**Hand-over after the visit to the regional fibre operator**

They need a 1U, 19-inch fibre splice box that pulls open toward the aisle. Their crews splice in street-side equipment rooms, with live equipment directly above and below. Expect 4,000 a year.

**What goes in**
- A cable enters from behind, carrying two tubes of 12 fibres. A crew must be able to rework one tube without opening the splices of the other.
- 24 SC pigtails, 2 m long with 0.9 mm buffer, supplied plugged in. Patch cords plug into 12 SC duplex ports (IEC 61754-4) at the front.
- Crimp splice protectors, 30 x 3 x 1.2 mm. They must stay put when the splices are turned upside down.
- No fibre bent tighter than 30 mm radius.
- Two M20 and two M25 cable glands. The M25 cables often arrive with the gland already on.

**Where it fits**
- IEC 60297 rack, M6 holes at 465.1 x 31.75 mm, 450 mm clear between posts. In old racks the hole rows stand up to 1.5 mm too close.
- At most 300 mm deep when shut, dust caps included.
- Adjustable to sit at least 30 mm further back, for door clearance.
- At most 3.5 kg; one person fits it overhead.

**How it is used**
- Opens at least 180 mm, and a 100 N pull must not bring the drawer out.
- Carries 20 N of tools when open.
- A latched plug holds 40 N.
- Indoors, dry. IP20 once the glands are in.
- Shut, the drawer must be electrically bonded to the housing.

**Money and shop**
They pay about €120 complete, so works cost must stay under €70, pigtails included. We are a sheet-metal and small-mouldings shop. There is no budget for large press tools, and no metal welder is free.

## Design

## What 1U leaves for 24 fibres

The posts leave 450 mm and the unit 43.6 mm of height. A body 433 wide, with 1.9 mm ears and 3.7 mm screw heads on its sides, measures 444.2 mm there. Three cases size the metal: a 100 N pull at the end of travel, 20 N of tools on the open drawer, and 40 N on a plug.

## Five choices that set the layout

| Question | Chosen | Alternative | Why it loses |
|---|---|---|---|
| What the drawer runs on | Ledges folded from the housing | Bought telescopic rails | Two more bought pieces and their fixings, against a €70 aim that already carries 24 pigtails |
| Bottom of the housing | Open between two 12 mm ledges | Full floor | Adds 409 x 236 x 1.21 mm of steel, 0.92 kg; 3.0 kg becomes 3.9 |
| Duplex ports | Upright | Lying flat | Twelve 35 mm flanges need 420 mm; the closing screws' collars leave 403 |
| Cable entry | Rear wall on the drawer | Rear wall on the housing | The cable would feed 200 mm in and out past the splices at each opening |
| Splice store | Two stacked cassettes of 12 | One of 24 | Opening it exposes both tubes |

With the wall on the drawer, cable and fibres do not move relative to each other. The price is a loop of cable behind the rack.

## Running out 201.5 mm without rails

The drawer's floor slides on a small embossed pad on each ledge. Once its weight passes the pads, its tail wants to rise, so a lance from each side wall reaches over the drawer's low rims. The gap is 0.6 mm bare and about 0.3 mm after four layers of 0.07 mm powder.

Right out, 31 mm lies between the pads' front edge and the drawer's tail. The loaded drawer weighs about 17 N (estimate), centred 108 mm in front of the pads. With all the tools at the panel, the lances hold (17 x 108 + 20 x 212) / 31 = 196 N, or 98 N each. The play lets the panel drop 0.3 x 212 / 31, about 2 mm.

Two lances under the floor meet a wider tongue at the front of each ledge. They are 5 mm wide and overlap the tongue by 0.9 mm. Each takes 50 N, 1.46 mm off the sheet's middle: 73 Nmm on a section modulus of 1.22 mm³ gives 60 MPa, plus 8 MPa of direct stress. Lifting the panel by about 20 mm takes them over the tongues, so the whole drawer can go to a bench. About 10 N upward does it (17 x 139 / 243), so a pull that slopes up could drop the drawer on someone. A catch released by hand must block the lift; its strength has to be worked out.

Two captive M6 screws close the drawer in 5.5 turns. They run into cage nuts in tabs folded from the housing. The holes of nuts and collars and the countersinks of the panel's screws must be masked from the powder, which the model doesn't specify yet, so that the same screws make the earth bond.

## Ears that let the box sit back

Each ear has a 126 mm leg with two slots, clamped to the housing's side by two M5 screws. The slots give 35 mm of setting. The rack slots, 10.3 x 6.6, take M6 screws in hole rows down to 462.8 mm apart.

## Four entries in one wall

The M25 entries are slots open at the top, so a gland that is already on its cable drops in while the drawer is out of the housing. The M20 entries are round holes in tabs cut free on three sides, which bend for a slanted cable. A perforated tab between them bends inward to anchor strength members. Six bridges in the floor take cable ties.

## 30 mm radius inside a 10 mm cassette

Slack runs round four quarter drums of 30 mm radius, in a lane at least 7 mm wide, under retaining tabs. To reach a splice, a fibre leaves the lane in a half turn, which needs 2 x 30 = 60 mm. The innermost slot lies 61 mm from the opposite lane, and this sets where the two six-slot combs stand.

Each slot has two sprung fingers. They leave 1.05 mm for the 1.2 mm protector, and their barbs close to 0.85 mm above it.

## A coupler from two repeated mouldings

Two like halves close over two latch inserts and a bought zirconia sleeve in each port. The flange lies behind the panel, so a pull on a patch cord presses it against the steel.

Each plug is held by two hooks, 20 N apiece. The load is 0.75 mm off the middle of a 3.6 x 0.85 mm arm: 35 MPa of bending plus 6.5 of tension, about 41 MPa. Release lifts the hooks 0.6 mm over a 5.75 mm arm, a strain of 2.3 %. PA6 takes that repeatedly; the glass-filled PBT of the halves would be near breaking.

## How each piece is made

The three large sheet pieces are punched and folded, with no press tool or metal weld. One 1.21 mm gauge serves all three and takes clinch nuts.

| Piece | Material | Process | What it asks of the shape |
|---|---|---|---|
| Housing, drawer, front panel | DC01, 1.21 mm | Turret punch, press brake, powder coat | One bend radius, reliefs, room for the coat |
| Ears | DC01, 1.9 mm | Pierced and blanked in a small die, bent, coated | One blank, bent either way for left and right |
| Adapter halves | PBT-GF30 | Moulded, ultrasonically welded in pairs | Draft; studs at one end, holes at the other |
| Latch inserts | PA6 | Moulded, one slide | Hooks drawn sideways |
| Dust caps, fibre clamps | TPE | Moulded | Hollow cap; clamp of one section |
| Cassettes | ABS | Moulded, two slides | Floor windows under tabs |
| Cover | ABS | Moulded | Flat, no undercuts |
| Splice combs | Acetal | Moulded, no slide | Windows under the fingers |

Bought: pigtails, sleeves, fibre clips, captive screws, M5 stud and knurled nut, cage and clinch nuts, screws.

## Building it from the panel backwards

1. Lay inserts and sleeves between two halves and weld.
2. Fit the adapters, captive screws and caps to the panel.
3. Clinch stud and nuts into the drawer, stick down the clips, screw on the panel.
4. Plug in the pigtails and coil them through the clips.
5. Stack the cassettes with their combs and clamps; add cover and nut.
6. Fit nuts and ears to the housing.
7. Enter the drawer from the front, tilted, and lower it behind the tongues.

## Check against the brief

| Target | Verdict |
|---|---|
| Rack holes, 1.5 mm close rows, 450 mm between posts | Met: rows down to 462.8 mm; 444.2 mm wide |
| Depth 300 mm | Met: 256.7 mm with caps |
| Set back 30 mm | Met: 35 mm |
| Mass 3.5 kg | Met: about 3.0 kg. Fitting by one person overhead is to be tried; with the drawer out, housing and ears weigh about 1.4 kg |
| Opening 180 mm | Met: 201.5 mm out of the housing; with the box set fully back, 166.5 mm of that is in front of the ears |
| 100 N at the stop | Met for a level pull shared by both lances: 68 MPa against about 140 MPa yield. To be tested for a skewed pull, where one lance alone sees 136 MPa; that is too near yield, so each lance must grow inward to 7 mm, for 97 MPa (136 x 5 / 7), and its tongue by 2 mm, to bear the whole lance when the drawer stands to one side. Missed for a pull that slopes up, which can lift the drawer out |
| 20 N of tools | Missed by a rough estimate: each pad presses on its ledge with (17 + 20 + 196) / 2 = 117 N, about 6 mm from the side wall. Shared by some 14 mm of ledge, that gives about 205 MPa, above yield. The pads must move 2 mm outward and the drawer stop 15 mm earlier, at 186.5 mm, for 79 N and about 110 MPa; then to be tested, with the load at the panel |
| 12 duplex ports, 24 splices, tubes kept apart | Met with the box set back by up to 25 mm: the upper cassette lifts off whole, with its cover held on by hand once the nut is off. Further back, the equipment above overhangs it, and the drawer must be lifted out first |
| Protectors stay in upside down | To be tested |
| 30 mm fibre radius | Met on the drums. The free turn into the innermost slot has only 1 mm to spare; it and the loops in the drawer are to be checked on the first build |
| M20 and M25 glands | Met: two of each; M25 enters from above, with the drawer lifted out |
| Plug holds 40 N | To be tested; 41 MPa is close to the yield of moist PA6, so the arms should grow to 1.0 mm, for 33 MPa and 2.7 % strain |
| IP20 | Missed: the rear wall is notched to pass the lock tabs, leaving about 18 x 30 mm open at each rear corner. A plate screwed to the housing behind each corner must close it, at the cost of two more pieces, and the drawer must still run freely between the side walls. The M20 and anchor tabs may be bent by 10 mm at the free edge; further, they could let a 12.5 mm ball in |
| Earth bond | To be tested |
| €70 works cost | Not costed: parts, pigtails and shop hours must be priced at 4,000 a year before release; served by folded ledges, one ear blank, one mould for both adapter halves |

Two more points stay open. Right out, only 40 mm of rim lies between the side walls, so the drawer must be pushed near its middle or by both ends; the operator has to say whether crews can work that way. The M20 tabs hang on narrow webs and bend from an estimated 30 N; the webs must be widened, and until then a stiff cable belongs in an M25 slot or tied to a bridge.

## A drawer that can still drop

The catch, the wider lances with their tongues, the corner plates and the moved pads and stop are not yet in the model that follows. All hold up its release: the first two because the drawer could fall, the plates because IP20 is asked, the pads and stop because the ledges could stay bent.

design.py (build123d, millimetres) builds the pieces and their assembly, and ends with product, the parts list, where each made piece names the folder of its shop programs. Its other words: bodies: what moves as one, the first standing still; joins: how the copies of a body hold; joints: a tree, each at 0 in the pose drawn; after: joints that move first; holds_by: the pair that keeps a setting, or hand, or load; flexible: thin and springy; stops: copies that meet at the end of a range; cables: drawn only; order: each copy with the way it comes from, and how far; show: about six seconds of the product at work; stands: false if it is held, hung or bolted down; mounted: what a wall, door or bench holds; bends: pressed aside as the other moves; carries: the load of its use; yearly: how many are made in a year; spec: the ratings, loads, sizes and flows of such a product; turn: leaves its place by turning; tools: tool points with their payload. Part 1 of 2:

FILE: design.py
from math import atan2, cos, degrees, radians, sin, sqrt, tan

from build123d import *


# Sheet
T = 1.21
EAR_T = 1.9
BEND = 2 * T  # outside radius; every inside radius is one thickness
CORNER_R = 2

# Ears: IEC 60297, 19 inch 1U, M6 screws at 465.1 x 31.75
RACK_W, HEIGHT = 482.6, 43.6
RACK_HOLES_X, RACK_HOLES_Z = 465.1, 31.75
RACK_SLOT_L, RACK_SLOT_W, RACK_SLOT_SHIFT = 10.3, 6.6, 1  # takes an M6 in posts that stand 1.6 too close
LEG_L, LEG_H, LEG_SHOULDER = 126, 33, 31
LEG_STEP = (HEIGHT - LEG_H) / 2
SETBACK, LEG_SLOT_W = 35, 5.5  # the slots let the box sit deeper in the rack

# Housing; y = 0 is the face of the ears
BODY_W, DEPTH, ROOF_Y = 433, 243, 11.6
SIDE_X = BODY_W / 2
LEDGE_W, LEDGE_Y = 12, 7.3  # the drawer slides on two ledges
TONGUE_W, TONGUE_Y = 20, 20  # the wider front of each ledge stops the drawer
PAD_X, PAD_Y, PAD_W, PAD_L, PAD_H = 209, 12.5, 2, 4, 0.4  # embossed; it carries the open drawer level
LIP_W, LIP_FRONT, LIP_Y, LIP_DROP = 405, 1.8, 11, 2
LIP_ANGLE = 22  # a step shallow enough for the brake
LIP_RUN = LIP_DROP / tan(radians(LIP_ANGLE))
LOCK_W, LOCK_H, LOCK_RELIEF = 18.5, 17, 2
CAGE_HOLE, CAGE_HOOK = 9.5, 0.5  # square hole for an M6 cage nut
LOCK_X, LOCK_Y, LOCK_Z = 206, T + CAGE_HOOK, 24  # shut, the panel is flush with the ears
CHEEK_Z = 3.5
EAR_SCREWS = [(27, 27), (84, 17)]  # y, z
SIDE_NUTS = EAR_SCREWS + [(DEPTH - y, z) for y, z in EAR_SCREWS]  # the rear ones stay free, for a support or an earth lead
EAR_SCREW_D, CLINCH_HOLE = 5, 6.4
SLOT_PLAY = (LEG_SLOT_W - EAR_SCREW_D) / 2
GUIDE_Y, GUIDE_W, GUIDE_L, GUIDE_Z = 46, 20, 5, 10.2  # a lance over each rim holds the open drawer down

# Front panel and drawer; y = 0 is the face of the panel
PULLED = 201.5  # the panel's distance from the ears
PLAY = 0.5  # for the powder coat
PANEL_X, PANEL_Z, PANEL_FLANGE = SIDE_X - 0.8, PAD_H, 6.5  # it passes between the ears
FOOT_X, FOOT_L = SIDE_X - TONGUE_W - 1.5, 17  # the lower flange reaches on under the floor
FOOT_SCREWS = [(x, 11.5) for x in (-188, 0, 188)]
LOCK_HOLE = 7.5
CLOSER_D, CLOSER_L, CLOSER_NECK, CLOSER_HEAD, CLOSER_HEAD_H = 6, 12, 4.5, 9, 2.6  # M6; screwed shut, they also bond the drawer to the housing
COLLAR_H, COLLAR_LIP, CLOSER_TRAVEL = 4, 0.8, 5.5  # a collar keeps each on the panel
COLLAR_SHANK, COLLAR_SHANK_L = LOCK_HOLE + 0.08, 1.1
FIXING_D, FIXING_Z, FIXING_HOLE, FIXING_HEAD, FIXING_CLINCH = 2.5, 8.7, 2.9, 4.7, 4.2  # M2.5 countersunk screws
FLOOR_Z = PANEL_Z + T
FLOOR_TOP = FLOOR_Z + T
FLOOR_FRONT = 6  # the floor begins behind the adapters' flanges
DRAWER_L = DEPTH
FLOOR_REAR = DRAWER_L - BEND - 0.6
RIM_X, RIM_TOP = SIDE_X - T - PLAY, 9
STOP_X, STOP_W, STOP_L, STOP_DROP = 201, 5, 6, 1.3  # lanced down; lifting the panel by 20 takes it over the tongue
STOP_Y = PULLED + TONGUE_Y
STOP_ROOT = STOP_Y + STOP_L - (sqrt(2) - 1) * STOP_DROP
WALL_X, WALL_RELIEF, WALL_TOP = 205, 6, 39.5  # the rear wall passes under the lip
FRONT_TAB_W, FRONT_TAB_TOP = 11, 14.5
SPARE_D, SPARE_HOLES = 4, [(197, 210), (197, 174), (176.5, 129), (136.5, 129)]
BRIDGES = [(177, 99, 90), (177, 198, 90), (104, 199, 50)]  # x, y, degrees from +x
BRIDGE_L, BRIDGE_W, BRIDGE_H = 22, 4, 2.5
STUD_Y, STUD_D, STUD_L = 129, 5, 38  # M5, the largest flush stud that clinches in this gauge
PIP_X, PIP_D, PIP_H = -30, 4, 0.7  # half-sheared, it keeps the cassettes from turning

# Rear wall: M20 glands in the round holes, M25 glands in the open slots
GLAND_X, GLAND_Z, GLAND_D = 119, 19.5, 20.5
ENTRY_X, ENTRY_Z, ENTRY_W = 170.5, 21.5, 25.5
NOTCH_X, NOTCH_Z, NOTCH_D = 202.5, 17, 11
SLIT_W, HINGE_W = 2, 3
FOOT_SLIT = BEND + 0.2  # the slits under the tabs take the whole bend away
GLAND_TAB_X, GLAND_TAB_L, GLAND_TAB_TOP, GLAND_HINGE_L = 97.5, 44, 34, 15
ANCHOR_X, ANCHOR_TOP, ANCHOR_HINGE_L, ANCHOR_R = 51, 29, 44, 2.5
ANCHOR_PITCH, ANCHOR_COUNT, ANCHOR_Z = (10, 7), (10, 3), 16.5

# Adapter: IEC 61754-4 SC duplex; z runs from the optical plane to the mouth, the keys lie to +x
ADAPTERS, ADAPTER_PITCH = 12, 34.5
ADAPTER_Z = 20.7
CUTOUT_W, CUTOUT_H, SCREW_PITCH, SCREW_HOLE, SCREW_PILOT = 10, 26, 30.7, 2.4, 1.7
PORT_PITCH, PORT_W, PORT_H, KEY_W, KEY_Z = 12.7, 7.4, 9, 2.1, 7  # the draft opens a port to 7.5 x 9.1 at its mouth
HALF_L, SHELL_W, SHELL_H = 15.1, 9.45, 25.4
FLANGE_W, FLANGE_H, FLANGE_T, SPIGOT_H, SPIGOT_TOP = 9.6, 35, 2.2, 25.6, 5.2
CHAMBER_H, CHAMBER_TOP, SEAT_H, SEAT_T = 10.4, 10.2, 11.6, 1.25
DOWEL_X, DOWEL_D, DOWEL_L, DOWEL_MELT = 3, 1.4, 1.4, 0.2  # oversize studs that weld into the other half
PILOT_D, PILOT_L = 1.1, 0.7  # their tips locate the halves before the weld
WEB_CORE, WEB_CORE_DEPTH = (5.5, 1.4), 3.5  # hollows the web between the ports
FERRULE_D, SLEEVE_D, SLEEVE_L = 2.5, 3.2, 11.4
HOLDER_D, HOLDER_L, SLEEVE_BORE, SLEEVE_LIP, SLEEVE_LEAD = 4.65, 6.9, 3.35, 2.75, 0.3
ARM_GAP, ARM_T, ARM_W, HOOK_GAP, HOOK_Z, HOOK_TOP = 6.6, 0.85, 3.6, 5.6, 7, 8.8
LUG_W, LUG_CAM, LUG_LIFT = 5.5, 30, 0.6  # a plug's grip lifts each hook by the lugs at its sides
LUG_SLOPE = tan(radians(LUG_CAM))
CAP_W, CAP_H, CAP_T, CAP_SHANK, CAP_WALL = 9.3, 12.5, 2, 4, 1
CAP_RIB_PITCH, CAP_RIB_W, CAP_RIB_H = 4, 1.2, 0.2
GRIP_NOSE, GRIP_END, GRIP_TRAVEL, BOOT_END = 3.5, 24, 1.5, 39
FRAME_W, FRAME_NOSE, RIDGE_H = 5.5, 2, 6.3
OPTICAL_Y = T + FLANGE_T
DRAFT = 0.5

# Splice cassette; z = 0 is its underside
CASSETTE_L, CASSETTE_W, CASSETTE_H = 155, 84, 10
BULGE_L, BULGE = 99, 5
CASSETTE_FLOOR, CASSETTE_WALL, COVER_T = 1.2, 1.5, 1.2
HUB_D, HUB_HOLE, PEG_X, PEG_D = STUD_D + 3.4, STUD_D + 0.4, 74.5, 2
TIE_D, TIE_XS, TIE_Z = 2.4, (5, 15, 30, 40), 5.8
WINDOWS, WINDOW_Z, WINDOW_H, NOTCH_H = [(20.5, 5), (60, 3.6), (66, 3.6)], 2.6, 2, 3  # x, width
INLET_Y, INLET_L = 15, 7  # an inlet at each corner
CLAMP_X, CLAMP_L, CLAMP_SLIT_H, CLAMP_TEETH_H = 73, 5.4, 1.5, 2.5
CLAMP_W = CASSETTE_W / 2 - CASSETTE_WALL - INLET_Y
CLAMP_Y = -INLET_Y - CLAMP_W / 2
COVER_HOLES = [(30, 40), (40, 40), (71.5, 5)]
DRUM_X, DRUM_Y, DRUM_R = 20, 8.5, 30  # four quarter drums; the slack runs round them in a lane 7 wide or more
DRUMS = [(-DRUM_X, -DRUM_Y), (-DRUM_X, DRUM_Y), (DRUM_X, DRUM_Y), (DRUM_X, -DRUM_Y)]
KEEPER_XS, KEEPER_W, KEEPER_L, KEEPER_T, KEEPER_ANGLE = (10, 45), 6, 5, 1, 30  # tabs over the lane

# Splice comb, two in each cassette, inside the lane; heights count from the top of its base
SPLICES, SPLICE_L, SPLICE_H = 12, 30, 3  # crimp protectors 30 x 3 x 1.2
SLOTS, SLOT_W, FIN_T, FIN_H = SPLICES // 2, 1.3, 1.3, 5.7
SLOT_PITCH = SLOT_W + FIN_T
RIB_T, SEAT_RIB_H, END_RIB_H = 1, 3, 4  # a protector lies on three ribs, between two higher ones
FINGER_X, FINGER_W, FINGER_T, FINGER_H, FINGER_GAP = 7.5, 4, 0.9, 7.3, 1  # two sprung fingers to a slot
NUB, BARB = 0.3, 0.5  # a finger's nub leaves 1.05 of the slot, and the barb above it 0.85
BARB_Z = SEAT_RIB_H + SPLICE_H + BARB - NUB
COMB_L, COMB_W, COMB_H = SPLICE_L + 0.4 + 2 * RIB_T, SLOTS * SLOT_PITCH + FIN_T, CASSETTE_FLOOR + FIN_H
COMB_Y, COMB_PEGS, COMB_PEG_D = 28.5, 25, 3  # the innermost slot lies 61 from the opposite lane
CATCH_Y, CATCH_Z, CATCH_W = COMB_W / 2 + 0.1, CASSETTE_FLOOR + COMB_H + 0.1, 6  # two catches hold each comb
NUT_D, NUT_H, NUT_FLUTES = 16, 4, 24
STACK_TOP = FLOOR_TOP + 2 * CASSETTE_H

# Fibre clips: x, y, and the way that the fibres pass, in degrees from +x
CLIPS = [(-182, 152, 90), (-98, 105, 90), (-84, 196, 0), (7, 200, 0), (83, 196, 0), (124, 105, 0)]
CLIP_FOOT, CLIP_FOOT_T, CLIP_RING_R, CLIP_RING_Z, CLIP_ARM = 19, 1.6, 8.3, 11.5, 9

FIBRE_D, FIBRE_PITCH, FIBRE_Z = 0.9, 1.9, 5  # in the clamp
BUNDLE_PITCH, BUNDLE_Z, FRONT_RUN_Z, FIBRE_TURN = 1.1, 11.5, 7, 33
OUTER_LOOP, INNER_LOOP, RIGHT_LOOP = (-197, 117), (-106, 145), (152, 140)  # where each loop reaches furthest
STORED_TURNS, GAP_ANGLE = 2, 15  # a fibre leaves the lane at this angle, through the gap between two drums
FIBRE_COLOURS = ["#d8251c", "#1f9d4a", "#1c5fc4", "#f2c118", "#f4f4f4", "#77797c",
                 "#8a4424", "#8b45c4", "#55d0d0", "#161616", "#f76a16", "#f590b0"]  # IEC 60304

OPEN, SHUT = 0, PULLED  # the ends of the drawer's travel
LIFT_OUT = 4.5  # degrees by which the open drawer is tilted to take it out
GREY, BLUE, CREAM = "#d9dcdb paint", "#0f74d4 plastic", "#f1e6d6 plastic"
FRONT, REAR, LEFT, RIGHT, ABOVE, BELOW = [0, -1, 0], [0, 1, 0], [-1, 0, 0], [1, 0, 0], [0, 0, 1], [0, 0, -1]
PIGTAIL = "SC/UPC pigtail 9/125 OS2, 2 m, plug with sprung ferrule, sliding grip and boot"
CAPTIVE_SCREW = "self-clinching captive panel screw M6x12, sprung, black nickel, for a 7.5 hole"
SIDES = (-1, 1)
PORTS = 2 * ADAPTERS
ADAPTER_XS = [(i - (ADAPTERS - 1) / 2) * ADAPTER_PITCH for i in range(ADAPTERS)]
FROM_LEFT, FROM_BELOW = (Align.MIN, Align.CENTER), (Align.CENTER, Align.MIN)
UPRIGHT = (Align.CENTER, Align.CENTER, Align.MIN)


def both(points):
    """The points and their mirror images across x = 0."""
    return [(s * x, y) for x, y in points for s in SIDES]


def bent(*points, t=T):
    """Section of a bent sheet, from the corners of its middle line."""
    with BuildSketch() as section:
        with BuildLine():
            FilletPolyline(*points, radius=1.5 * t)
        trace(line_width=t)
    return section.sketch


def make_housing():
    x, low, high = SIDE_X - T / 2, T / 2, HEIGHT - T / 2
    lock_foot = LOCK_Z - LOCK_H / 2
    with BuildPart() as housing:
        with BuildSketch(Plane.XZ.offset(-ROOF_Y)):
            add(bent((LEDGE_W - SIDE_X, low), (-x, low), (-x, high), (x, high), (x, low), (SIDE_X - LEDGE_W, low)))
        extrude(amount=ROOF_Y - DEPTH)
        with BuildSketch(Plane.YZ):  # the lip steps down under the panel's flange
            add(bent((ROOF_Y, high), (LIP_Y, high), (LIP_Y - LIP_RUN, high - LIP_DROP), (LIP_FRONT, high - LIP_DROP)))
        extrude(amount=LIP_W / 2, both=True)
        for s in SIDES:
            with BuildSketch(Plane.XY.offset(lock_foot)):
                add(bent((s * x, ROOF_Y), (s * x, LOCK_Y + T / 2), (s * (SIDE_X - LOCK_W), LOCK_Y + T / 2)))
            extrude(amount=LOCK_H)
            with Locations((s * x, (ROOF_Y + LOCK_Y) / 2, CHEEK_Z)):
                Box(T, ROOF_Y - LOCK_Y, lock_foot - LOCK_RELIEF - CHEEK_Z, align=UPRIGHT)
            with BuildSketch(Plane.XZ.offset(-LEDGE_Y)):
                add(bent((s * (SIDE_X - LEDGE_W), low), (s * x, low), (s * x, CHEEK_Z)))
            extrude(amount=ROOF_Y - LEDGE_Y, dir=REAR)
            with Locations((s * x, GUIDE_Y, GUIDE_Z)):
                Box(T, GUIDE_W, GUIDE_L, align=UPRIGHT, mode=Mode.SUBTRACT)
            with Locations((s * (x - GUIDE_L / 2), GUIDE_Y, GUIDE_Z)):
                Box(GUIDE_L, GUIDE_W, T)
            with Locations((s * (SIDE_X - (LEDGE_W + TONGUE_W) / 2), (LEDGE_Y + TONGUE_Y) / 2)):
                Box(TONGUE_W - LEDGE_W, TONGUE_Y - LEDGE_Y, T, align=UPRIGHT)
        for level, mode in ((T, Mode.ADD), (0, Mode.SUBTRACT)):
            with BuildSketch(Plane.XY.offset(level)), Locations(both([(PAD_X, PAD_Y)])):
                Rectangle(PAD_W + 2 * PAD_H, PAD_L + 2 * PAD_H)
            extrude(amount=PAD_H, taper=45, mode=mode)
        fillet([e for e in housing.edges().filter_by(Axis.Y) if abs(abs(e.center().X) - SIDE_X + LOCK_W) < 0.01], CORNER_R)
        with BuildSketch(Plane.XZ):
            with Locations(both([(LOCK_X, LOCK_Z)])):
                Rectangle(CAGE_HOLE, CAGE_HOLE)
        extrude(amount=-ROOF_Y, mode=Mode.SUBTRACT)
        with BuildSketch(Plane.YZ):
            with Locations(SIDE_NUTS):
                Circle(CLINCH_HOLE / 2)
        extrude(amount=SIDE_X, both=True, mode=Mode.SUBTRACT)
    return housing.part


def make_right_ear():
    """Origin: the housing's side, the ear's face, half its height."""
    reach = RACK_W / 2 - SIDE_X
    with BuildPart() as ear:
        with BuildSketch():
            add(bent((reach, EAR_T / 2), (EAR_T / 2, EAR_T / 2), (EAR_T / 2, LEG_L), t=EAR_T))
        extrude(amount=HEIGHT / 2, both=True)
        with BuildSketch(Plane.YZ):
            Polygon((LEG_SHOULDER, HEIGHT / 2), (LEG_SHOULDER + LEG_STEP, LEG_H / 2), (LEG_L, LEG_H / 2),
                    (LEG_L, HEIGHT / 2), align=None)
            mirror(about=Plane.XZ)
            with Locations([(y + SETBACK / 2, z - HEIGHT / 2) for y, z in EAR_SCREWS]):
                SlotCenterToCenter(SETBACK, LEG_SLOT_W)
        extrude(amount=EAR_T, mode=Mode.SUBTRACT)
        with BuildSketch(Plane.XZ):
            with Locations([(RACK_HOLES_X / 2 + RACK_SLOT_SHIFT - SIDE_X, s * RACK_HOLES_Z / 2) for s in SIDES]):
                SlotOverall(RACK_SLOT_L, RACK_SLOT_W)
        extrude(amount=-EAR_T, mode=Mode.SUBTRACT)
        fillet(ear.edges().filter_by(Axis.Y).group_by(Axis.X)[-1] + ear.edges().filter_by(Axis.X).group_by(Axis.Y)[-1], CORNER_R)
    return ear.part


def make_left_ear():
    return make_right_ear().mirror(Plane.YZ)


def fixings():
    """The heads of the panel's screws: two in its face, three underneath."""
    return ([Location((x, 0, z), (90, 0, 0)) for x, z in both([(LOCK_X, FIXING_Z)])]
            + [Location((x, y, PANEL_Z), (180, 0, 0)) for x, y in FOOT_SCREWS])


def make_front_panel():
    low, high = PANEL_Z + T / 2, HEIGHT - T / 2
    with BuildPart() as panel:
        with BuildSketch(Plane.YZ):
            add(bent((PANEL_FLANGE, low), (T / 2, low), (T / 2, high), (PANEL_FLANGE, high)))
        extrude(amount=PANEL_X, both=True)
        with BuildSketch(Plane.XY.offset(PANEL_Z)), Locations((0, PANEL_FLANGE)):
            Rectangle(2 * FOOT_X, FOOT_L - PANEL_FLANGE, align=FROM_BELOW)
        extrude(amount=T)
        with BuildSketch(Plane.XZ):
            with Locations([(x, ADAPTER_Z) for x in ADAPTER_XS]):
                Rectangle(CUTOUT_W, CUTOUT_H)
                with GridLocations(0, SCREW_PITCH, 1, 2):
                    Circle(SCREW_HOLE / 2)
            with Locations(both([(LOCK_X, LOCK_Z)])):
                Circle(LOCK_HOLE / 2)
        extrude(amount=-T, mode=Mode.SUBTRACT)
        with Locations(fixings()):
            CounterSinkHole(FIXING_HOLE / 2, FIXING_HEAD / 2, depth=T, counter_sink_angle=90)
    return panel.part


def rear_openings():
    """Cable entries of the rear wall, and the slits round the tabs that the installer bends."""
    with BuildSketch() as openings:
        with Locations((GLAND_X, GLAND_Z)):
            Circle(GLAND_D / 2)
        SlotCenterPoint((ENTRY_X, HEIGHT), (ENTRY_X, ENTRY_Z), ENTRY_W)
        SlotCenterPoint((NOTCH_X, HEIGHT), (NOTCH_X, NOTCH_Z), NOTCH_D)
        for x, length in ((0, ANCHOR_X), (GLAND_TAB_X, GLAND_TAB_L)):
            with Locations((x, 0)):
                Rectangle(length, FLOOR_Z + FOOT_SLIT, align=Align.MIN)
        for x, width, top in ((ANCHOR_X, HINGE_W, ANCHOR_TOP), (GLAND_TAB_X, SLIT_W, GLAND_TAB_TOP)):
            with Locations((x, 0)):
                Rectangle(width, top + SLIT_W / 2, align=FROM_BELOW)
        with Locations((GLAND_TAB_X, GLAND_TAB_TOP)):
            Rectangle(GLAND_TAB_L, SLIT_W, align=FROM_LEFT)
        with Locations((GLAND_TAB_X + GLAND_TAB_L, GLAND_Z)):
            Rectangle(HINGE_W, GLAND_HINGE_L)
        with Locations((HINGE_W / 2, ANCHOR_TOP)):
            Rectangle(ANCHOR_HINGE_L, SLIT_W, align=FROM_LEFT)
        fillet(openings.vertices().sort_by_distance((ANCHOR_X - HINGE_W / 2, FLOOR_Z + FOOT_SLIT, 0))[0], ANCHOR_R)
        mirror(about=Plane.YZ)
        with Locations((0, ANCHOR_Z)), GridLocations(*ANCHOR_PITCH, *ANCHOR_COUNT):
            Circle(SPARE_D / 2)
    return openings.sketch


def bridges():
    return [(s * x, y, s * angle) for x, y, angle in BRIDGES for s in SIDES]

def make_drawer():
    x, z, rear = RIM_X - T / 2, FLOOR_Z + T / 2, DRAWER_L - T / 2
    with BuildPart() as drawer:
        with BuildSketch(Plane.XZ.offset(-FLOOR_FRONT)):
            add(bent((-x, RIM_TOP), (-x, z), (x, z), (x, RIM_TOP)))
        extrude(amount=FLOOR_FRONT - DRAWER_L)
        with Locations((0, DRAWER_L, FLOOR_Z)):
            Box(2 * (WALL_X + WALL_RELIEF), 2 * (DRAWER_L - FLOOR_REAR), T, align=UPRIGHT, mode=Mode.SUBTRACT)
        with Locations(both([(STOP_X, STOP_ROOT - STOP_L / 2)])):
            Box(STOP_W, STOP_L, FLOOR_TOP, align=UPRIGHT, mode=Mode.SUBTRACT)
        with BuildSketch(*[Plane.YZ.offset(s * STOP_X) for s in SIDES]):
            add(bent((STOP_ROOT + T, z), (STOP_ROOT, z), (STOP_ROOT - STOP_DROP, z - STOP_DROP), (STOP_Y, z - STOP_DROP)))
        extrude(amount=STOP_W / 2, both=True)
        with BuildSketch(Plane.YZ):
            add(bent((FLOOR_REAR, z), (rear, z), (rear, WALL_TOP)))
        extrude(amount=WALL_X, both=True)
        with BuildSketch(Plane.XZ.offset(-DRAWER_L)):
            add(rear_openings())
        extrude(amount=FOOT_SLIT, mode=Mode.SUBTRACT)
        with BuildSketch(*[Plane.YZ.offset(s * LOCK_X) for s in SIDES]):  # tabs that carry the panel
            add(bent((FLOOR_FRONT, z), (1.5 * T, z), (1.5 * T, FRONT_TAB_TOP)))
        extrude(amount=FRONT_TAB_W / 2, both=True)
        with BuildSketch(Plane.XZ.offset(-T)), Locations(both([(LOCK_X, FIXING_Z)])):
            Circle(FIXING_CLINCH / 2)
        extrude(amount=-T, mode=Mode.SUBTRACT)
        with BuildSketch(Plane.XY.offset(FLOOR_Z)):
            with Locations(both(SPARE_HOLES)):
                Circle(SPARE_D / 2)
            with Locations((0, STUD_Y)):
                Circle(STUD_D / 2)
            with Locations(FOOT_SCREWS):
                Circle(FIXING_CLINCH / 2)
        extrude(amount=T, mode=Mode.SUBTRACT)
        for level, mode in ((FLOOR_TOP, Mode.ADD), (FLOOR_Z, Mode.SUBTRACT)):
            with Locations((PIP_X, STUD_Y, level)):
                Cylinder(PIP_D / 2, PIP_H, align=UPRIGHT, mode=mode)
        for lift, mode in ((T, Mode.ADD), (0, Mode.SUBTRACT)):  # bridges for cable ties
            with BuildSketch(*[Location((*at, FLOOR_Z + lift), (90, angle, 0)) for *at, angle in bridges()]):
                Trapezoid(BRIDGE_L, BRIDGE_H, 45, align=FROM_BELOW)
            extrude(amount=BRIDGE_W / 2, both=True, mode=mode)
    return drawer.part


def ports():
    return GridLocations(0, PORT_PITCH, 1, 2)

def make_adapter_half():
    """Two like halves, welded flange to flange, make one adapter."""
    with BuildPart() as half:
        with BuildSketch():
            RectangleRounded(FLANGE_W, FLANGE_H, 1)
        extrude(amount=FLANGE_T)
        with BuildSketch(Plane.XY.offset(FLANGE_T)):
            RectangleRounded(FLANGE_W, SPIGOT_H, 0.6)
        extrude(amount=SPIGOT_TOP - FLANGE_T, taper=DRAFT)
        with BuildSketch(Plane.XY.offset(SPIGOT_TOP)):
            RectangleRounded(SHELL_W, SHELL_H, 0.6)
        extrude(amount=HALF_L - SPIGOT_TOP, taper=DRAFT)
        with BuildSketch(Plane.XY.offset(CHAMBER_TOP)), ports():
            Rectangle(PORT_W, PORT_H)
        extrude(amount=HALF_L - CHAMBER_TOP, taper=-DRAFT, mode=Mode.SUBTRACT)
        with BuildSketch(Plane.XY.offset(CHAMBER_TOP)), ports():
            Rectangle(PORT_W, CHAMBER_H)
        extrude(amount=-CHAMBER_TOP, taper=-DRAFT, mode=Mode.SUBTRACT)
        with ports():
            Box(PORT_W + 0.2, SEAT_H, SEAT_T, align=UPRIGHT, mode=Mode.SUBTRACT)
        with BuildSketch(Plane.XY.offset(KEY_Z)), ports():
            Rectangle(SHELL_W, KEY_W, align=FROM_LEFT)
        extrude(amount=HALF_L - KEY_Z, taper=-DRAFT, mode=Mode.SUBTRACT)
        with BuildSketch(Plane.XY.offset(HALF_L)):
            Rectangle(*WEB_CORE)
        extrude(amount=-WEB_CORE_DEPTH, taper=DRAFT, mode=Mode.SUBTRACT)
        with BuildSketch():
            with GridLocations(0, SCREW_PITCH, 1, 2):
                Circle(SCREW_PILOT / 2)
            with Locations(both([(DOWEL_X, SCREW_PITCH / 2)])):
                Circle((DOWEL_D - DOWEL_MELT) / 2)
        extrude(amount=FLANGE_T, mode=Mode.SUBTRACT)
        for d, length in ((DOWEL_D, DOWEL_L), (PILOT_D, DOWEL_L + PILOT_L)):
            with BuildSketch(), Locations(both([(DOWEL_X, -SCREW_PITCH / 2)])):
                Circle(d / 2)
            extrude(amount=-length)
    return half.part


def sleeve_bore():
    """The sleeve's room, with a lead-in at the base and a lip that keeps the sleeve in."""
    r, end = SLEEVE_BORE / 2, SLEEVE_L / 2 + 0.1
    with BuildPart() as bore:
        with BuildSketch(Plane.XZ):
            Polygon((0, 0), (r + SLEEVE_LEAD, 0), (r, SLEEVE_LEAD), (r, end), (SLEEVE_LIP / 2, end), (SLEEVE_LIP / 2, HOLDER_L),
                    (0, HOLDER_L), align=None)
        revolve(axis=Axis.Z)
    return bore.part


def make_latch_insert():
    """Half a sleeve holder, and the two hooks that keep an SC plug."""
    inner, outer, hook = ARM_GAP / 2, ARM_GAP / 2 + ARM_T, HOOK_GAP / 2
    with BuildPart() as insert:
        Box(PORT_W, SEAT_H - 0.2, SEAT_T, align=UPRIGHT)
        Cylinder(HOLDER_D / 2, HOLDER_L, align=UPRIGHT)
        with BuildSketch(Plane.YZ):
            Polygon((outer, SEAT_T), (outer, HOOK_TOP), (inner + 0.1, HOOK_TOP), (hook, HOOK_Z + 0.6), (hook, HOOK_Z),
                    (inner, HOOK_Z), (inner, SEAT_T), align=None)
            mirror(about=Plane.YZ)
        extrude(amount=ARM_W / 2, both=True)
        with BuildSketch(Plane.YZ):  # lugs, with a cam face toward the base and a lead-in toward the mouth
            Polygon((outer, HOOK_Z - LUG_LIFT / LUG_SLOPE), (outer, HOOK_TOP), (inner + LUG_LIFT, HOOK_TOP), (inner, HOOK_Z + 0.6),
                    (inner, HOOK_Z), (inner + LUG_LIFT, HOOK_Z - LUG_LIFT / LUG_SLOPE), align=None)
            mirror(about=Plane.YZ)
        extrude(amount=LUG_W / 2, both=True)
        add(sleeve_bore(), mode=Mode.SUBTRACT)
    return insert.part


def make_split_sleeve():
    with BuildPart() as sleeve:
        with BuildSketch():
            Circle(SLEEVE_D / 2)
            Circle(FERRULE_D / 2, mode=Mode.SUBTRACT)
            Rectangle(2, 0.5, align=FROM_LEFT, mode=Mode.SUBTRACT)
        extrude(amount=SLEEVE_L / 2, both=True)
    return sleeve.part


def make_dust_cap():
    """z = 0 lies on the adapter's mouth; four ribs on the hollow shank are squeezed in the port."""
    with BuildPart() as cap:
        with BuildSketch():
            RectangleRounded(CAP_W, CAP_H, 0.5)
        extrude(amount=CAP_T)
        with BuildSketch():
            Rectangle(PORT_W, PORT_H)
            Rectangle(CAP_W / 2, KEY_W - 0.1, align=FROM_LEFT)
        extrude(amount=-CAP_SHANK, taper=DRAFT)
        with BuildSketch(), GridLocations(CAP_RIB_PITCH, 0, 2, 1):
            Rectangle(CAP_RIB_W, PORT_H + 2 * CAP_RIB_H)
        extrude(amount=-CAP_SHANK, taper=4 * DRAFT)
        with BuildSketch(Plane.XY.offset(-CAP_SHANK)):
            RectangleRounded(PORT_W - 2 * CAP_WALL, PORT_H - 2 * CAP_WALL, 0.5)
        extrude(amount=CAP_SHANK + CAP_T - CAP_WALL, taper=2 * DRAFT, mode=Mode.SUBTRACT)
    return cap.part


def make_pigtail_plug():
    """Bought SC plug, IEC 61754-4, without its grip; z = 0 is the tip of its ferrule."""
    with BuildPart() as plug:
        with Locations((0, 0, FRAME_NOSE)):
            Box(FRAME_W, FRAME_W, GRIP_END - FRAME_NOSE, align=UPRIGHT)
        with Locations((0, 0, HOOK_Z - 1.05)):  # ridges that the hooks catch
            Box(ARM_W, RIDGE_H, 1, align=UPRIGHT)
        Cylinder(HOLDER_D / 2 + 0.1, HOLDER_L + 0.6, align=UPRIGHT, mode=Mode.SUBTRACT)
        Cylinder(FERRULE_D / 2, GRIP_END, align=UPRIGHT)  # ferrule
        with Locations((0, 0, GRIP_END)):  # boot
            Cone(2.5, 1.2, BOOT_END - GRIP_END, align=UPRIGHT)
    return plug.part


def make_plug_grip():
    """The plug's sliding grip: pulled back, its four ramps run under the lugs and lift the hooks off the ridges."""
    low, crest, end = ARM_GAP / 2 - 0.1, ARM_GAP / 2 + LUG_LIFT, HOOK_TOP + 0.6
    ramp = (crest - low) / LUG_SLOPE
    with BuildPart() as grip:
        with BuildSketch(Plane.XY.offset(GRIP_NOSE)):
            RectangleRounded(PORT_W - 0.1, PORT_H - 0.1, 0.6)
            Rectangle(FRAME_W + 0.1, FRAME_W + 0.1, mode=Mode.SUBTRACT)
        extrude(amount=GRIP_END - GRIP_NOSE)
        Box(ARM_W + 0.4, PORT_H, end, align=UPRIGHT, mode=Mode.SUBTRACT)  # windows for the hooks
        with BuildSketch(Plane.YZ):
            Polygon((PORT_H, GRIP_NOSE), (PORT_H, end), (low, end), (low, HOOK_Z), (crest, HOOK_Z - ramp), (crest, GRIP_NOSE + ramp),
                    (low, GRIP_NOSE), align=None)
            mirror(about=Plane.YZ)
        extrude(amount=LUG_W / 2 + 0.15, both=True, mode=Mode.SUBTRACT)
        with Locations((PORT_W / 2, 0, KEY_Z + 0.5)):  # key
            Box(1.6, KEY_W - 0.3, 5, align=UPRIGHT)
    return grip.part


def cassette_outline(inset=0):
    x, y = BULGE_L / 2, CASSETTE_W / 2
    with BuildSketch() as outline:
        Polygon((0, 0), (CASSETTE_L / 2, 0), (CASSETTE_L / 2, y), (x + BULGE, y), (x, y + BULGE), (0, y + BULGE), align=None)
        mirror(about=Plane.YZ)
        mirror(about=Plane.XZ)
        if inset:
            offset(amount=-inset, kind=Kind.INTERSECTION)
    return outline.sketch


def wall_openings():
    """Tie holes, windows and notches through the cassette's long walls."""
    with BuildPart() as openings:
        with BuildSketch(Plane.XZ):
            with Locations(both([(x, TIE_Z) for x in TIE_XS])):
                Circle(TIE_D / 2)
            for x, width in WINDOWS:
                with Locations(both([(x, WINDOW_Z)])):
                    Rectangle(width, WINDOW_H)
                with Locations(both([(x, CASSETTE_H - NOTCH_H)])):
                    Rectangle(width, NOTCH_H, align=FROM_BELOW)
            for x, height in ((CLAMP_X, NOTCH_H), (-CLAMP_X, CLAMP_SLIT_H)):
                with Locations((x, CASSETTE_H - height)):
                    Rectangle(CLAMP_L, height, align=FROM_BELOW)
        extrude(amount=CASSETTE_W / 2 + BULGE + 1, both=True)
        extrude(cassette_outline(CASSETTE_WALL + 0.5), CASSETTE_H, dir=(0, 0, 1), mode=Mode.SUBTRACT)
    return openings.part


def keeper_places():
    """The roots of the tabs that keep the fibres down; each tab points along its own +x."""
    on_walls = [Location((x, y), -90 * s) for s in SIDES
                for x, y in both([(x, s * (CASSETTE_W / 2 + BULGE - CASSETTE_WALL)) for x in KEEPER_XS])]
    on_drums = [Location(centre, angle) * Pos(DRUM_R - 0.15, 0)
                for centre, angle in zip(DRUMS, (KEEPER_ANGLE - 180, 180 - KEEPER_ANGLE, KEEPER_ANGLE, -KEEPER_ANGLE))]
    return on_walls + on_drums


def comb_places():
    return GridLocations(0, 2 * COMB_Y, 1, 2)


def floor_windows():
    """The room under each tab and catch, open through the floor."""
    with BuildPart() as windows:
        with BuildSketch(), Locations(keeper_places()), Locations((-0.2, 0)):
            Rectangle(KEEPER_L + 1, KEEPER_W + 1, align=FROM_LEFT)
        extrude(amount=CASSETTE_H - KEEPER_T, taper=DRAFT)
        with BuildSketch(), comb_places(), GridLocations(0, 2 * (CATCH_Y - 1.15), 1, 2):
            Rectangle(CATCH_W + 1, 2.4)
        extrude(amount=CATCH_Z, taper=DRAFT)
    return windows.part


def make_cassette():
    rise, floor = CASSETTE_H - CASSETTE_FLOOR, Plane.XY.offset(CASSETTE_FLOOR)
    with BuildPart() as cassette:
        extrude(cassette_outline(), CASSETTE_FLOOR, dir=(0, 0, 1))
        with BuildSketch(floor):
            add(cassette_outline())
            add(cassette_outline(CASSETTE_WALL), mode=Mode.SUBTRACT)
            Rectangle(CASSETTE_L, CASSETTE_W - 2 * CASSETTE_WALL, mode=Mode.SUBTRACT)
            with GridLocations(CASSETTE_L - CASSETTE_WALL, 0, 2, 1):  # end walls, between the inlets; they back the fibre clamp
                Rectangle(CASSETTE_WALL, 2 * (INLET_Y + CASSETTE_WALL))
            with GridLocations(CASSETTE_L - INLET_L, 2 * INLET_Y - CASSETTE_WALL, 2, 2):
                Rectangle(INLET_L, CASSETTE_WALL)
            with Locations(both([(PEG_X, 0)])):
                Rectangle(CASSETTE_L - 2 * PEG_X, PEG_D + 2 * CASSETTE_WALL)
            Circle(HUB_D / 2)
        extrude(amount=rise, taper=DRAFT)
        with BuildSketch(floor):
            with BuildLine(mode=Mode.PRIVATE):
                drum = CenterArc((DRUM_X, DRUM_Y), DRUM_R - CASSETTE_WALL / 2, 0, 90)
            SlotArc(drum, CASSETTE_WALL)
            mirror(about=Plane.YZ)
            mirror(about=Plane.XZ)
        extrude(amount=rise, taper=2 * DRAFT)
        with BuildSketch(*[Plane.YZ.shift_origin((0, s * COMB_Y, 0)) for s in SIDES]):  # catches
            Polygon((CATCH_Y + 1.1, CASSETTE_FLOOR), (CATCH_Y + 1, CATCH_Z + 1.6), (CATCH_Y + 0.1, CATCH_Z + 1.6),
                    (CATCH_Y - 0.5, CATCH_Z + 0.5), (CATCH_Y - 0.5, CASSETTE_FLOOR), align=None)
            mirror(about=Plane.YZ)
        extrude(amount=CATCH_W / 2, both=True)
        add(floor_windows(), mode=Mode.SUBTRACT)
        with BuildSketch(Plane.XY.offset(CASSETTE_H)), Locations(keeper_places()), Locations((-0.6, 0)):
            Rectangle(KEEPER_L + 0.6, KEEPER_W, align=FROM_LEFT)
        extrude(amount=-KEEPER_T)
        add(wall_openings(), mode=Mode.SUBTRACT)
        with BuildSketch():
            Circle(HUB_HOLE / 2)
            with Locations(both([(PEG_X, 0)])):
                Circle(TIE_D / 2)
            with Locations((PIP_X, 0)):
                Circle(PIP_D / 2 + 0.3)
            with comb_places(), GridLocations(COMB_PEGS, 0, 2, 1):
                Circle(COMB_PEG_D / 2)
        extrude(amount=CASSETTE_H - CASSETTE_FLOOR, taper=DRAFT, mode=Mode.SUBTRACT)
        Cylinder(HUB_HOLE / 2 - 0.1, CASSETTE_H, align=UPRIGHT, mode=Mode.SUBTRACT)
        with Locations([(s * PEG_X, 0, CASSETTE_H) for s in SIDES]):  # pegs key what lies on top
            Cylinder(PEG_D / 2, COVER_T - 0.3, align=UPRIGHT)
    return cassette.part


def make_cassette_cover():
    with BuildPart() as cover:
        with BuildSketch():
            add(cassette_outline())
            Circle(HUB_HOLE / 2, mode=Mode.SUBTRACT)
            with Locations(both([(x, s * y) for x, y in COVER_HOLES for s in SIDES] + [(PEG_X, 0)])):
                Circle(TIE_D / 2, mode=Mode.SUBTRACT)
        extrude(amount=COVER_T)
    return cover.part


def make_splice_comb():
    """In each slot two fingers press the protector against the opposite fin, and their barbs close over it."""
    base, top = Plane.XY.offset(CASSETTE_FLOOR), SEAT_RIB_H + SPLICE_H
    face, back, lean = 0.08, 0.08 - FINGER_T, 0.07  # of a finger, from the side of its slot
    with BuildPart() as comb:
        with BuildSketch():
            Rectangle(COMB_L, COMB_W)
            with GridLocations(2 * FINGER_X, 0, 2, 1):  # the fingers bridge these windows
                Rectangle(FINGER_W, COMB_W, mode=Mode.SUBTRACT)
        extrude(amount=CASSETTE_FLOOR)
        with BuildSketch(base):
            with GridLocations(0, SLOT_PITCH, 1, SLOTS + 1):
                Rectangle(COMB_L, FIN_T)
            with GridLocations(2 * FINGER_X, 0, 2, 1):
                Rectangle(FINGER_W + 2 * FINGER_GAP, COMB_W, mode=Mode.SUBTRACT)
        extrude(amount=FIN_H, taper=DRAFT)
        for pitch, count, height in ((COMB_PEGS / 2, 3, SEAT_RIB_H), (COMB_L - RIB_T, 2, END_RIB_H)):
            with BuildSketch(base), GridLocations(pitch, 0, count, 1):
                Rectangle(RIB_T, COMB_W - FIN_T)
            extrude(amount=height, taper=DRAFT)
        with BuildSketch(*[Plane.YZ.offset(s * FINGER_X) for s in SIDES]):
            with Locations((-SLOT_W / 2, CASSETTE_FLOOR)), GridLocations(SLOT_PITCH, 0, SLOTS, 1):
                Polygon((back, -CASSETTE_FLOOR), (face, -CASSETTE_FLOOR), (face + lean, top - 0.9), (NUB, top - 0.5), (NUB, top),
                        (BARB, BARB_Z), (BARB, BARB_Z + 0.2), (face, FINGER_H), (back, FINGER_H), (back - lean, BARB_Z), align=None)
        extrude(amount=FINGER_W / 2, both=True)
        with BuildSketch(base), GridLocations(2 * FINGER_X, 0, 2, 1), GridLocations(FINGER_W + FINGER_GAP, 0, 2, 1):
            Rectangle(FINGER_GAP, COMB_W)
        extrude(amount=FINGER_H, taper=-DRAFT, mode=Mode.SUBTRACT)
        with BuildSketch(), GridLocations(COMB_PEGS, 0, 2, 1):
            Circle(COMB_PEG_D / 2 - 0.1)
        extrude(amount=0.1 - CASSETTE_FLOOR)
        chamfer(comb.edges().group_by(Axis.Z)[0], 0.4)
    return comb.part


def make_fibre_clamp():
    """Soft comb in the cassette's inlet that grips twelve pigtails; its lug lies in the wall's notch."""
    rise, slot_z = CASSETTE_H - CASSETTE_FLOOR, FIBRE_Z - CASSETTE_FLOOR - FIBRE_D / 2
    with BuildPart() as clamp:
        with BuildSketch(Plane.YZ):
            Rectangle(CLAMP_W + 0.4, rise, align=FROM_BELOW)
            with Locations((0, slot_z + CLAMP_TEETH_H)):
                Rectangle(CLAMP_W - 2 * CASSETTE_WALL, rise, align=FROM_BELOW, mode=Mode.SUBTRACT)
            with Locations((0, slot_z)), GridLocations(FIBRE_PITCH, 0, SPLICES, 1):
                Rectangle(FIBRE_D - 0.2, rise, align=FROM_BELOW, mode=Mode.SUBTRACT)
            with Locations((-CLAMP_W / 2, rise - NOTCH_H)):
                Rectangle(2 * (CASSETTE_WALL - 0.1), NOTCH_H, align=FROM_BELOW)
        extrude(amount=CLAMP_L / 2, both=True)
    return clamp.part


def make_fibre_clip():
    """Bought twist-lock clip; the fibres pass along x."""
    crown = CLIP_RING_Z + CLIP_RING_R
    with BuildPart() as clip:
        with BuildSketch():
            RectangleRounded(CLIP_FOOT, CLIP_FOOT, 1)
        extrude(amount=CLIP_FOOT_T)
        Cylinder(1, CLIP_RING_Z - CLIP_RING_R, align=UPRIGHT)
        with Locations((0, 0, CLIP_RING_Z)):
            Torus(CLIP_RING_R, 1.2, rotation=(0, 90, 0))
        for s in SIDES:
            with Locations(Location((0, -1.4 * s, crown - 0.2), (-14 * s, 17 * s, 0))):
                Cylinder(1, CLIP_ARM, align=UPRIGHT)
                with Locations((0, 0, CLIP_ARM)):
                    Sphere(2.4)
    return clip.part


def make_screw(d, length, head_d, head_h):
    """Cross-recessed screw with a pan head of head_h, or a countersunk one if that is 0."""
    r, tip = d / 2, 0.12 * d
    pan = [(r, 0), (head_d / 2, 0), (head_d / 2, 0.45 * head_h), (0.3 * head_d, head_h)]
    head = pan if head_h else [(r, r - head_d / 2), (head_d / 2, 0)]
    with BuildPart() as screw:
        with BuildSketch(Plane.XZ):
            Polygon((0, -length), (r - tip, -length), (r, tip - length), *head, (0, head_h), align=None)
        revolve(axis=Axis.Z)
        with BuildSketch(Plane.XY.offset(head_h)):
            Rectangle(0.55 * head_d, 0.13 * head_d)
            Rectangle(0.13 * head_d, 0.55 * head_d)
        extrude(amount=-0.35 * d, mode=Mode.SUBTRACT)
    return screw.part


def make_closing_screw():
    """Bought captive screw; its neck runs in the collar's lip."""
    with BuildPart() as screw:
        add(make_screw(CLOSER_D, CLOSER_L, CLOSER_HEAD, CLOSER_HEAD_H))
        with BuildSketch():
            Circle(CLOSER_HEAD / 2)
            Circle(CLOSER_NECK / 2, mode=Mode.SUBTRACT)
        extrude(amount=-CLOSER_TRAVEL - COLLAR_LIP, mode=Mode.SUBTRACT)
    return screw.part


def make_screw_collar():
    """The captive screw's collar; z = 0 lies on the panel's face."""
    with BuildPart() as collar:
        Cylinder(CLOSER_HEAD / 2, COLLAR_H, align=UPRIGHT)
        Cylinder(COLLAR_SHANK / 2, 2 * COLLAR_SHANK_L)
        Cylinder(CLOSER_D / 2 + 0.1, 2 * (COLLAR_H - COLLAR_LIP), mode=Mode.SUBTRACT)
        Hole(CLOSER_NECK / 2 + 0.1)
    return collar.part


def make_clinch_nut(d, shank_d, body_d, body_h):
    with BuildPart() as nut:
        Cylinder(body_d / 2, body_h, align=UPRIGHT)
        Cylinder(shank_d / 2, 2 * 0.9)
        Hole(d / 2)
    return nut.part

def make_cage_nut():
    """Stands on the back of the tab; two spring hooks reach through its square hole."""
    with BuildPart() as nut:
        Box(12, 12, 5, align=UPRIGHT)
        with BuildSketch(Plane.XZ):
            Polygon((CAGE_HOLE / 2 - CAGE_HOOK, 0), (CAGE_HOLE / 2 - CAGE_HOOK, -T - CAGE_HOOK), (CAGE_HOLE / 2 + 0.3, -T - CAGE_HOOK),
                    (CAGE_HOLE / 2 + 0.6, -T), (CAGE_HOLE / 2, -T), (CAGE_HOLE / 2, 0), align=None)
            mirror(about=Plane.YZ)
        extrude(amount=CAGE_HOLE / 2 - 0.2, both=True)
        Hole(6 / 2)
    return nut.part


def make_stud():
    with BuildPart() as stud:
        Cylinder(STUD_D / 2, STUD_L, align=UPRIGHT)
        chamfer(stud.edges().sort_by(Axis.Z)[-1], 0.6)
    return stud.part


def make_knurled_nut():
    with BuildPart() as nut:
        with BuildSketch():
            Circle(NUT_D / 2)
            with PolarLocations(NUT_D / 2, NUT_FLUTES):
                Circle(0.4, mode=Mode.SUBTRACT)
            Circle(STUD_D / 2, mode=Mode.SUBTRACT)
        extrude(amount=NUT_H)
    return nut.part


def stored(k, lane):
    """Way of fibre k in its cassette, from its lane in the clamp round the drums to its slot: x, y, z and heading."""
    front, slot = divmod(k, SLOTS)  # the last six go half a turn further, to the front comb
    row, level = divmod(slot, 3)
    z, quarters, way = FIBRE_Z + (level + 3 * front - 2.5) * FIBRE_D, 4 * STORED_TURNS + 1 + 2 * front, []
    for q in range(quarters):
        (x, y), r = DRUMS[q % 4], DRUM_R + FIBRE_D * (0.5 + row + 2 * ((quarters - 1 - q) // 4))
        way += [(x - r * sin(radians(a)), y + r * cos(radians(a)), z, a) for a in (180 - 90 * q, 90 - 90 * q)]
    start, near = CLAMP_X - CLAMP_L / 2, way[0][1]
    inlet = ((start + DRUM_X) / 2, (lane + near) / 2, z, 180 + 2 * degrees(atan2(lane - near, start - DRUM_X)))
    s, a, end = 1 - 2 * front, radians(GAP_ANGLE), COMB_Y + (slot - (SLOTS - 1) / 2) * SLOT_PITCH
    run = end + DRUM_Y - DRUM_R  # the straight between two arcs of the least radius
    gap = [(DRUM_R * (1 - cos(a)) + y * tan(a) - DRUM_X - r, DRUM_R * sin(a) + y - DRUM_Y, z, 90 - GAP_ANGLE) for y in (0, run)]
    splice = [(x, end, 2 * CASSETTE_FLOOR + SEAT_RIB_H + SPLICE_H / 2, 0) for x in (DRUM_R + run * tan(a) - DRUM_X - r, 0)]
    return [inlet, (DRUM_X, near, z, 180), *way, *[(s * x, s * y, z, heading + 180 * front) for x, y, z, heading in gap + splice]]

def pigtail(i):
    """Way of fibre i from its boot, through the clips, into a cassette: x, y, z, heading and, where it falls, slope."""
    right, k = divmod(i, SPLICES)  # the right six adapters feed the lower cassette
    x, z = ADAPTER_XS[i // 2], ADAPTER_Z + (0.5 - i % 2) * PORT_PITCH
    across, level = (k % 4 - 1.5) * BUNDLE_PITCH, BUNDLE_Z + (k // 4 - 1) * BUNDLE_PITCH
    boot, row = OPTICAL_Y + BOOT_END, across + (right - 0.5) * 4 * BUNDLE_PITCH
    run, low = boot + FIBRE_TURN - across, level - BUNDLE_Z + FRONT_RUN_Z
    outer, inner, *back, last = CLIPS
    way = [(x, boot, z, 90)]
    if i >= 4:
        way += [(x - FIBRE_TURN, run, (z + low) / 2, 180, (low - z) / (3 * FIBRE_TURN))]
    if right:
        way += [(-BULGE_L / 2 - BULGE, run, low + 1, 180), (inner[0] - across, inner[1], level, 115)]
        way += [(INNER_LOOP[0] - across, INNER_LOOP[1], level, 90)]
    else:
        way += [(OUTER_LOOP[0] - across, OUTER_LOOP[1], level, 90)] * (i >= 4) + [(outer[0] - across, outer[1], level, 58)]
    way += [(cx, cy + row, level, heading) for (cx, cy, _), heading in zip(back, (12 + 22 * right, 0, -10))]
    stack, fan = FLOOR_TOP + (1 - right) * CASSETTE_H, 0.85 * i
    lane = CLAMP_Y + ((SPLICES - 1) / 2 - k) * FIBRE_PITCH
    way += [(RIGHT_LOOP[0] + fan, RIGHT_LOOP[1] + fan / 2, level, -90),
            (last[0], last[1] - across, level + (1 - right) * 3 * BUNDLE_PITCH, 192),
            *[(x, STUD_Y + lane, stack + FIBRE_Z, 180) for x in (CASSETTE_L / 2, CLAMP_X - CLAMP_L / 2)]]
    way += [(x, STUD_Y + y, stack + z, heading) for x, y, z, heading in stored(k, lane)]
    return [["drawer", [x, y - PULLED, z], [cos(radians(a)), sin(radians(a)), sum(slope)]] for x, y, z, a, *slope in way]


def copies(name, count, first=1):
    return [f"{name}-{n}" for n in range(first, first + count)]


def put(names, way, travel):
    return {"put": names, "from": way, "travel": travel}


def adapter_group(i):
    n = 2 * i + 1
    return {"group": f"adapter {i + 1}", "steps": [
        {"put": copies("Adapter half", 1, n)}, put(copies("Latch insert", 2, n), FRONT, 15),
        put(copies("Split sleeve", 2, n), FRONT, 15), put(copies("Latch insert", 2, n + PORTS), FRONT, 15),
        put(copies("Adapter half", 1, n + 1), FRONT, 15)]}


if __name__ == "__main__":
    half, insert, sleeve, cap, plug = make_adapter_half(), make_latch_insert(), make_split_sleeve(), make_dust_cap(), make_pigtail_plug()
    cassette, comb, clamp, clip = make_cassette(), make_splice_comb(), make_fibre_clamp(), make_fibre_clip()
    ear_screw, panel_screw = make_screw(EAR_SCREW_D, 10, 9.5, 3.7), make_screw(FIXING_D, 5, FIXING_HEAD, 0)
    adapter_screw = make_screw(2, 6, 3.6, 1.5)
    clinch_nut, panel_nut = make_clinch_nut(EAR_SCREW_D, CLINCH_HOLE, 8.7, 2), make_clinch_nut(FIXING_D, FIXING_CLINCH, 6.3, 1.5)
    cage_nut, grip, closing_screw, collar = make_cage_nut(), make_plug_grip(), make_closing_screw(), make_screw_collar()
    out, front, rear = Pos(0, -PULLED, 0), Rot(90, 0, 0), Rot(-90, 0, 0)
    adapters = [out * Pos(x, OPTICAL_Y, ADAPTER_Z) for x in ADAPTER_XS]
    axes = [a * Pos(0, 0, s * PORT_PITCH / 2) for a in adapters for s in (1, -1)]
    trays = [out * Pos(0, STUD_Y, FLOOR_TOP + i * CASSETTE_H) for i in range(2)]
    assembly = Compound(children=[
        make_housing(),  # Housing-1
        Pos(-SIDE_X, 0, HEIGHT / 2) * make_left_ear(),  # Left ear-1
        Pos(SIDE_X, 0, HEIGHT / 2) * make_right_ear(),  # Right ear-1
        *[Pos(s * (SIDE_X - T), y, z) * Rot(0, -90 * s, 0) * clinch_nut for s in SIDES for y, z in SIDE_NUTS],  # Clinch nut
        *[Pos(s * (SIDE_X + EAR_T), y, z) * Rot(0, 90 * s, 0) * ear_screw for s in SIDES for y, z in EAR_SCREWS],  # Ear screw
        *[Pos(s * LOCK_X, LOCK_Y + T, LOCK_Z) * rear * cage_nut for s in SIDES],  # Cage nut
        out * make_drawer(),  # Drawer-1
        out * make_front_panel(),  # Front panel-1
        *[out * place * panel_screw for place in fixings()],  # Panel screw
        *[out * place * Pos(0, 0, -2 * T) * Rot(180, 0, 0) * panel_nut for place in fixings()],  # Panel nut
        *[out * Pos(s * LOCK_X, 0, LOCK_Z) * front * collar for s in SIDES],  # Screw collar
        *[out * Pos(s * LOCK_X, -COLLAR_H - CLOSER_TRAVEL, LOCK_Z) * front * closing_screw for s in SIDES],  # Closing screw
        *[a * way * half for a in adapters for way in (rear, front)],  # Adapter half
        *[a * way * insert for way in (rear, front) for a in axes],  # Latch insert
        *[a * rear * sleeve for a in axes],  # Split sleeve
        *[a * Pos(0, -OPTICAL_Y, s * SCREW_PITCH / 2) * front * adapter_screw for a in adapters for s in SIDES],  # Adapter screw
        *[a * front * Pos(0, 0, HALF_L) * cap for a in axes],  # Dust cap
        *[a * rear * plug for a in axes],  # Pigtail plug
        *[a * rear * grip for a in axes],  # Plug grip
        out * Pos(0, STUD_Y, FLOOR_Z) * make_stud(),  # Stud-1
        *[tray * cassette for tray in trays],  # Cassette
        *[tray * Pos(0, s * COMB_Y, CASSETTE_FLOOR) * comb for tray in trays for s in SIDES],  # Splice comb
        *[tray * Pos(CLAMP_X, CLAMP_Y, CASSETTE_FLOOR) * clamp for tray in trays],  # Fibre clamp
        out * Pos(0, STUD_Y, STACK_TOP) * make_cassette_cover(),  # Cassette cover-1
        out * Pos(0, STUD_Y, STACK_TOP + COVER_T) * make_knurled_nut(),  # Knurled nut-1
        *[out * Pos(x, y, FLOOR_TOP) * Rot(0, 0, a) * clip for x, y, a in CLIPS],  # Fibre clip
    ])

product = {
    "name": "1U fibre splice box, 12 SC duplex",
    "yearly": 4000,
    "pieces": {
        "Housing": {"folder": "housing", "material": "steel DC01", "finish": GREY},
        "Left ear": {"folder": "left_ear", "material": "steel DC01", "finish": GREY},
        "Right ear": {"folder": "right_ear", "material": "steel DC01", "finish": GREY},
        "Drawer": {"folder": "drawer", "material": "steel DC01", "finish": GREY},
        "Front panel": {"folder": "front_panel", "material": "steel DC01", "finish": GREY},
        "Adapter half": {"folder": "adapter_half", "material": "PBT-GF30", "finish": BLUE},
        "Latch insert": {"folder": "latch_insert", "material": "PA6", "finish": BLUE, "flexible": True},
        "Dust cap": {"folder": "dust_cap", "material": "TPE", "finish": "black plastic"},
        "Cassette": {"folder": "cassette", "material": "ABS", "finish": CREAM},
        "Cassette cover": {"folder": "cassette_cover", "material": "ABS", "finish": CREAM},
        "Splice comb": {"folder": "splice_comb", "material": "acetal (POM)", "finish": CREAM},
        "Fibre clamp": {"folder": "fibre_clamp", "material": "TPE", "finish": "black plastic"},
        "Split sleeve": {"bought": "zirconia split sleeve 2.5 x 3.2 x 11.4", "material": "zirconia", "finish": "white plastic", "grams": 0.2},
        "Pigtail plug": {"bought": PIGTAIL, "material": "PBT", "finish": BLUE, "grams": 3.3},
        "Plug grip": {"bought": PIGTAIL, "material": "PBT", "finish": BLUE, "grams": 0.7},
        "Screw collar": {"bought": CAPTIVE_SCREW, "material": "steel", "finish": "blackened steel", "grams": 1.2},
        "Closing screw": {"bought": CAPTIVE_SCREW, "material": "steel", "finish": "blackened steel", "grams": 3,
                          "threads": [{"male": True, "d": CLOSER_D, "pitch": 1, "from": [0, 0, -CLOSER_TRAVEL - COLLAR_LIP], "to": [0, 0, -CLOSER_L]}]},
        "Fibre clip": {"bought": "self-adhesive twist-lock cable clip 19 x 19", "material": "PA6", "finish": "white plastic", "grams": 1.2},
        "Knurled nut": {"bought": "nylon knurled nut M5, 16 x 4", "material": "PA6", "finish": "#e6e8e6 plastic", "grams": 1,
                        "threads": [{"male": False, "d": STUD_D, "pitch": 0.8, "from": [0, 0, 0], "to": [0, 0, NUT_H]}]},
        "Cage nut": {"bought": "cage nut M6 for a 9.5 square hole", "material": "steel", "finish": "zinc steel", "grams": 4,
                     "threads": [{"male": False, "d": 6, "pitch": 1, "from": [0, 0, 0], "to": [0, 0, 5]}]},
        "Panel screw": {"bought": "countersunk cross-recessed screw M2.5x5, DIN 965", "material": "steel", "finish": "zinc steel", "grams": 0.3,
                        "threads": [{"male": True, "d": FIXING_D, "pitch": 0.45, "from": [0, 0, -1.1], "to": [0, 0, -5]}]},
        "Stud": {"bought": f"STUD M{STUD_D}x{STUD_L}"},
        "Panel nut": {"bought": "CLINCH M2.5"},
        "Clinch nut": {"bought": "CLINCH M5"},
        "Ear screw": {"bought": "ISO7045 M5x10"},
        "Adapter screw": {"bought": "pan-head thread-forming screw for plastics 2 x 6", "material": "steel", "finish": "zinc steel", "grams": 0.2,
                          "threads": [{"male": True, "d": 2, "pitch": -0.9, "from": [0, 0, 0], "to": [0, 0, -6]}]},
    },
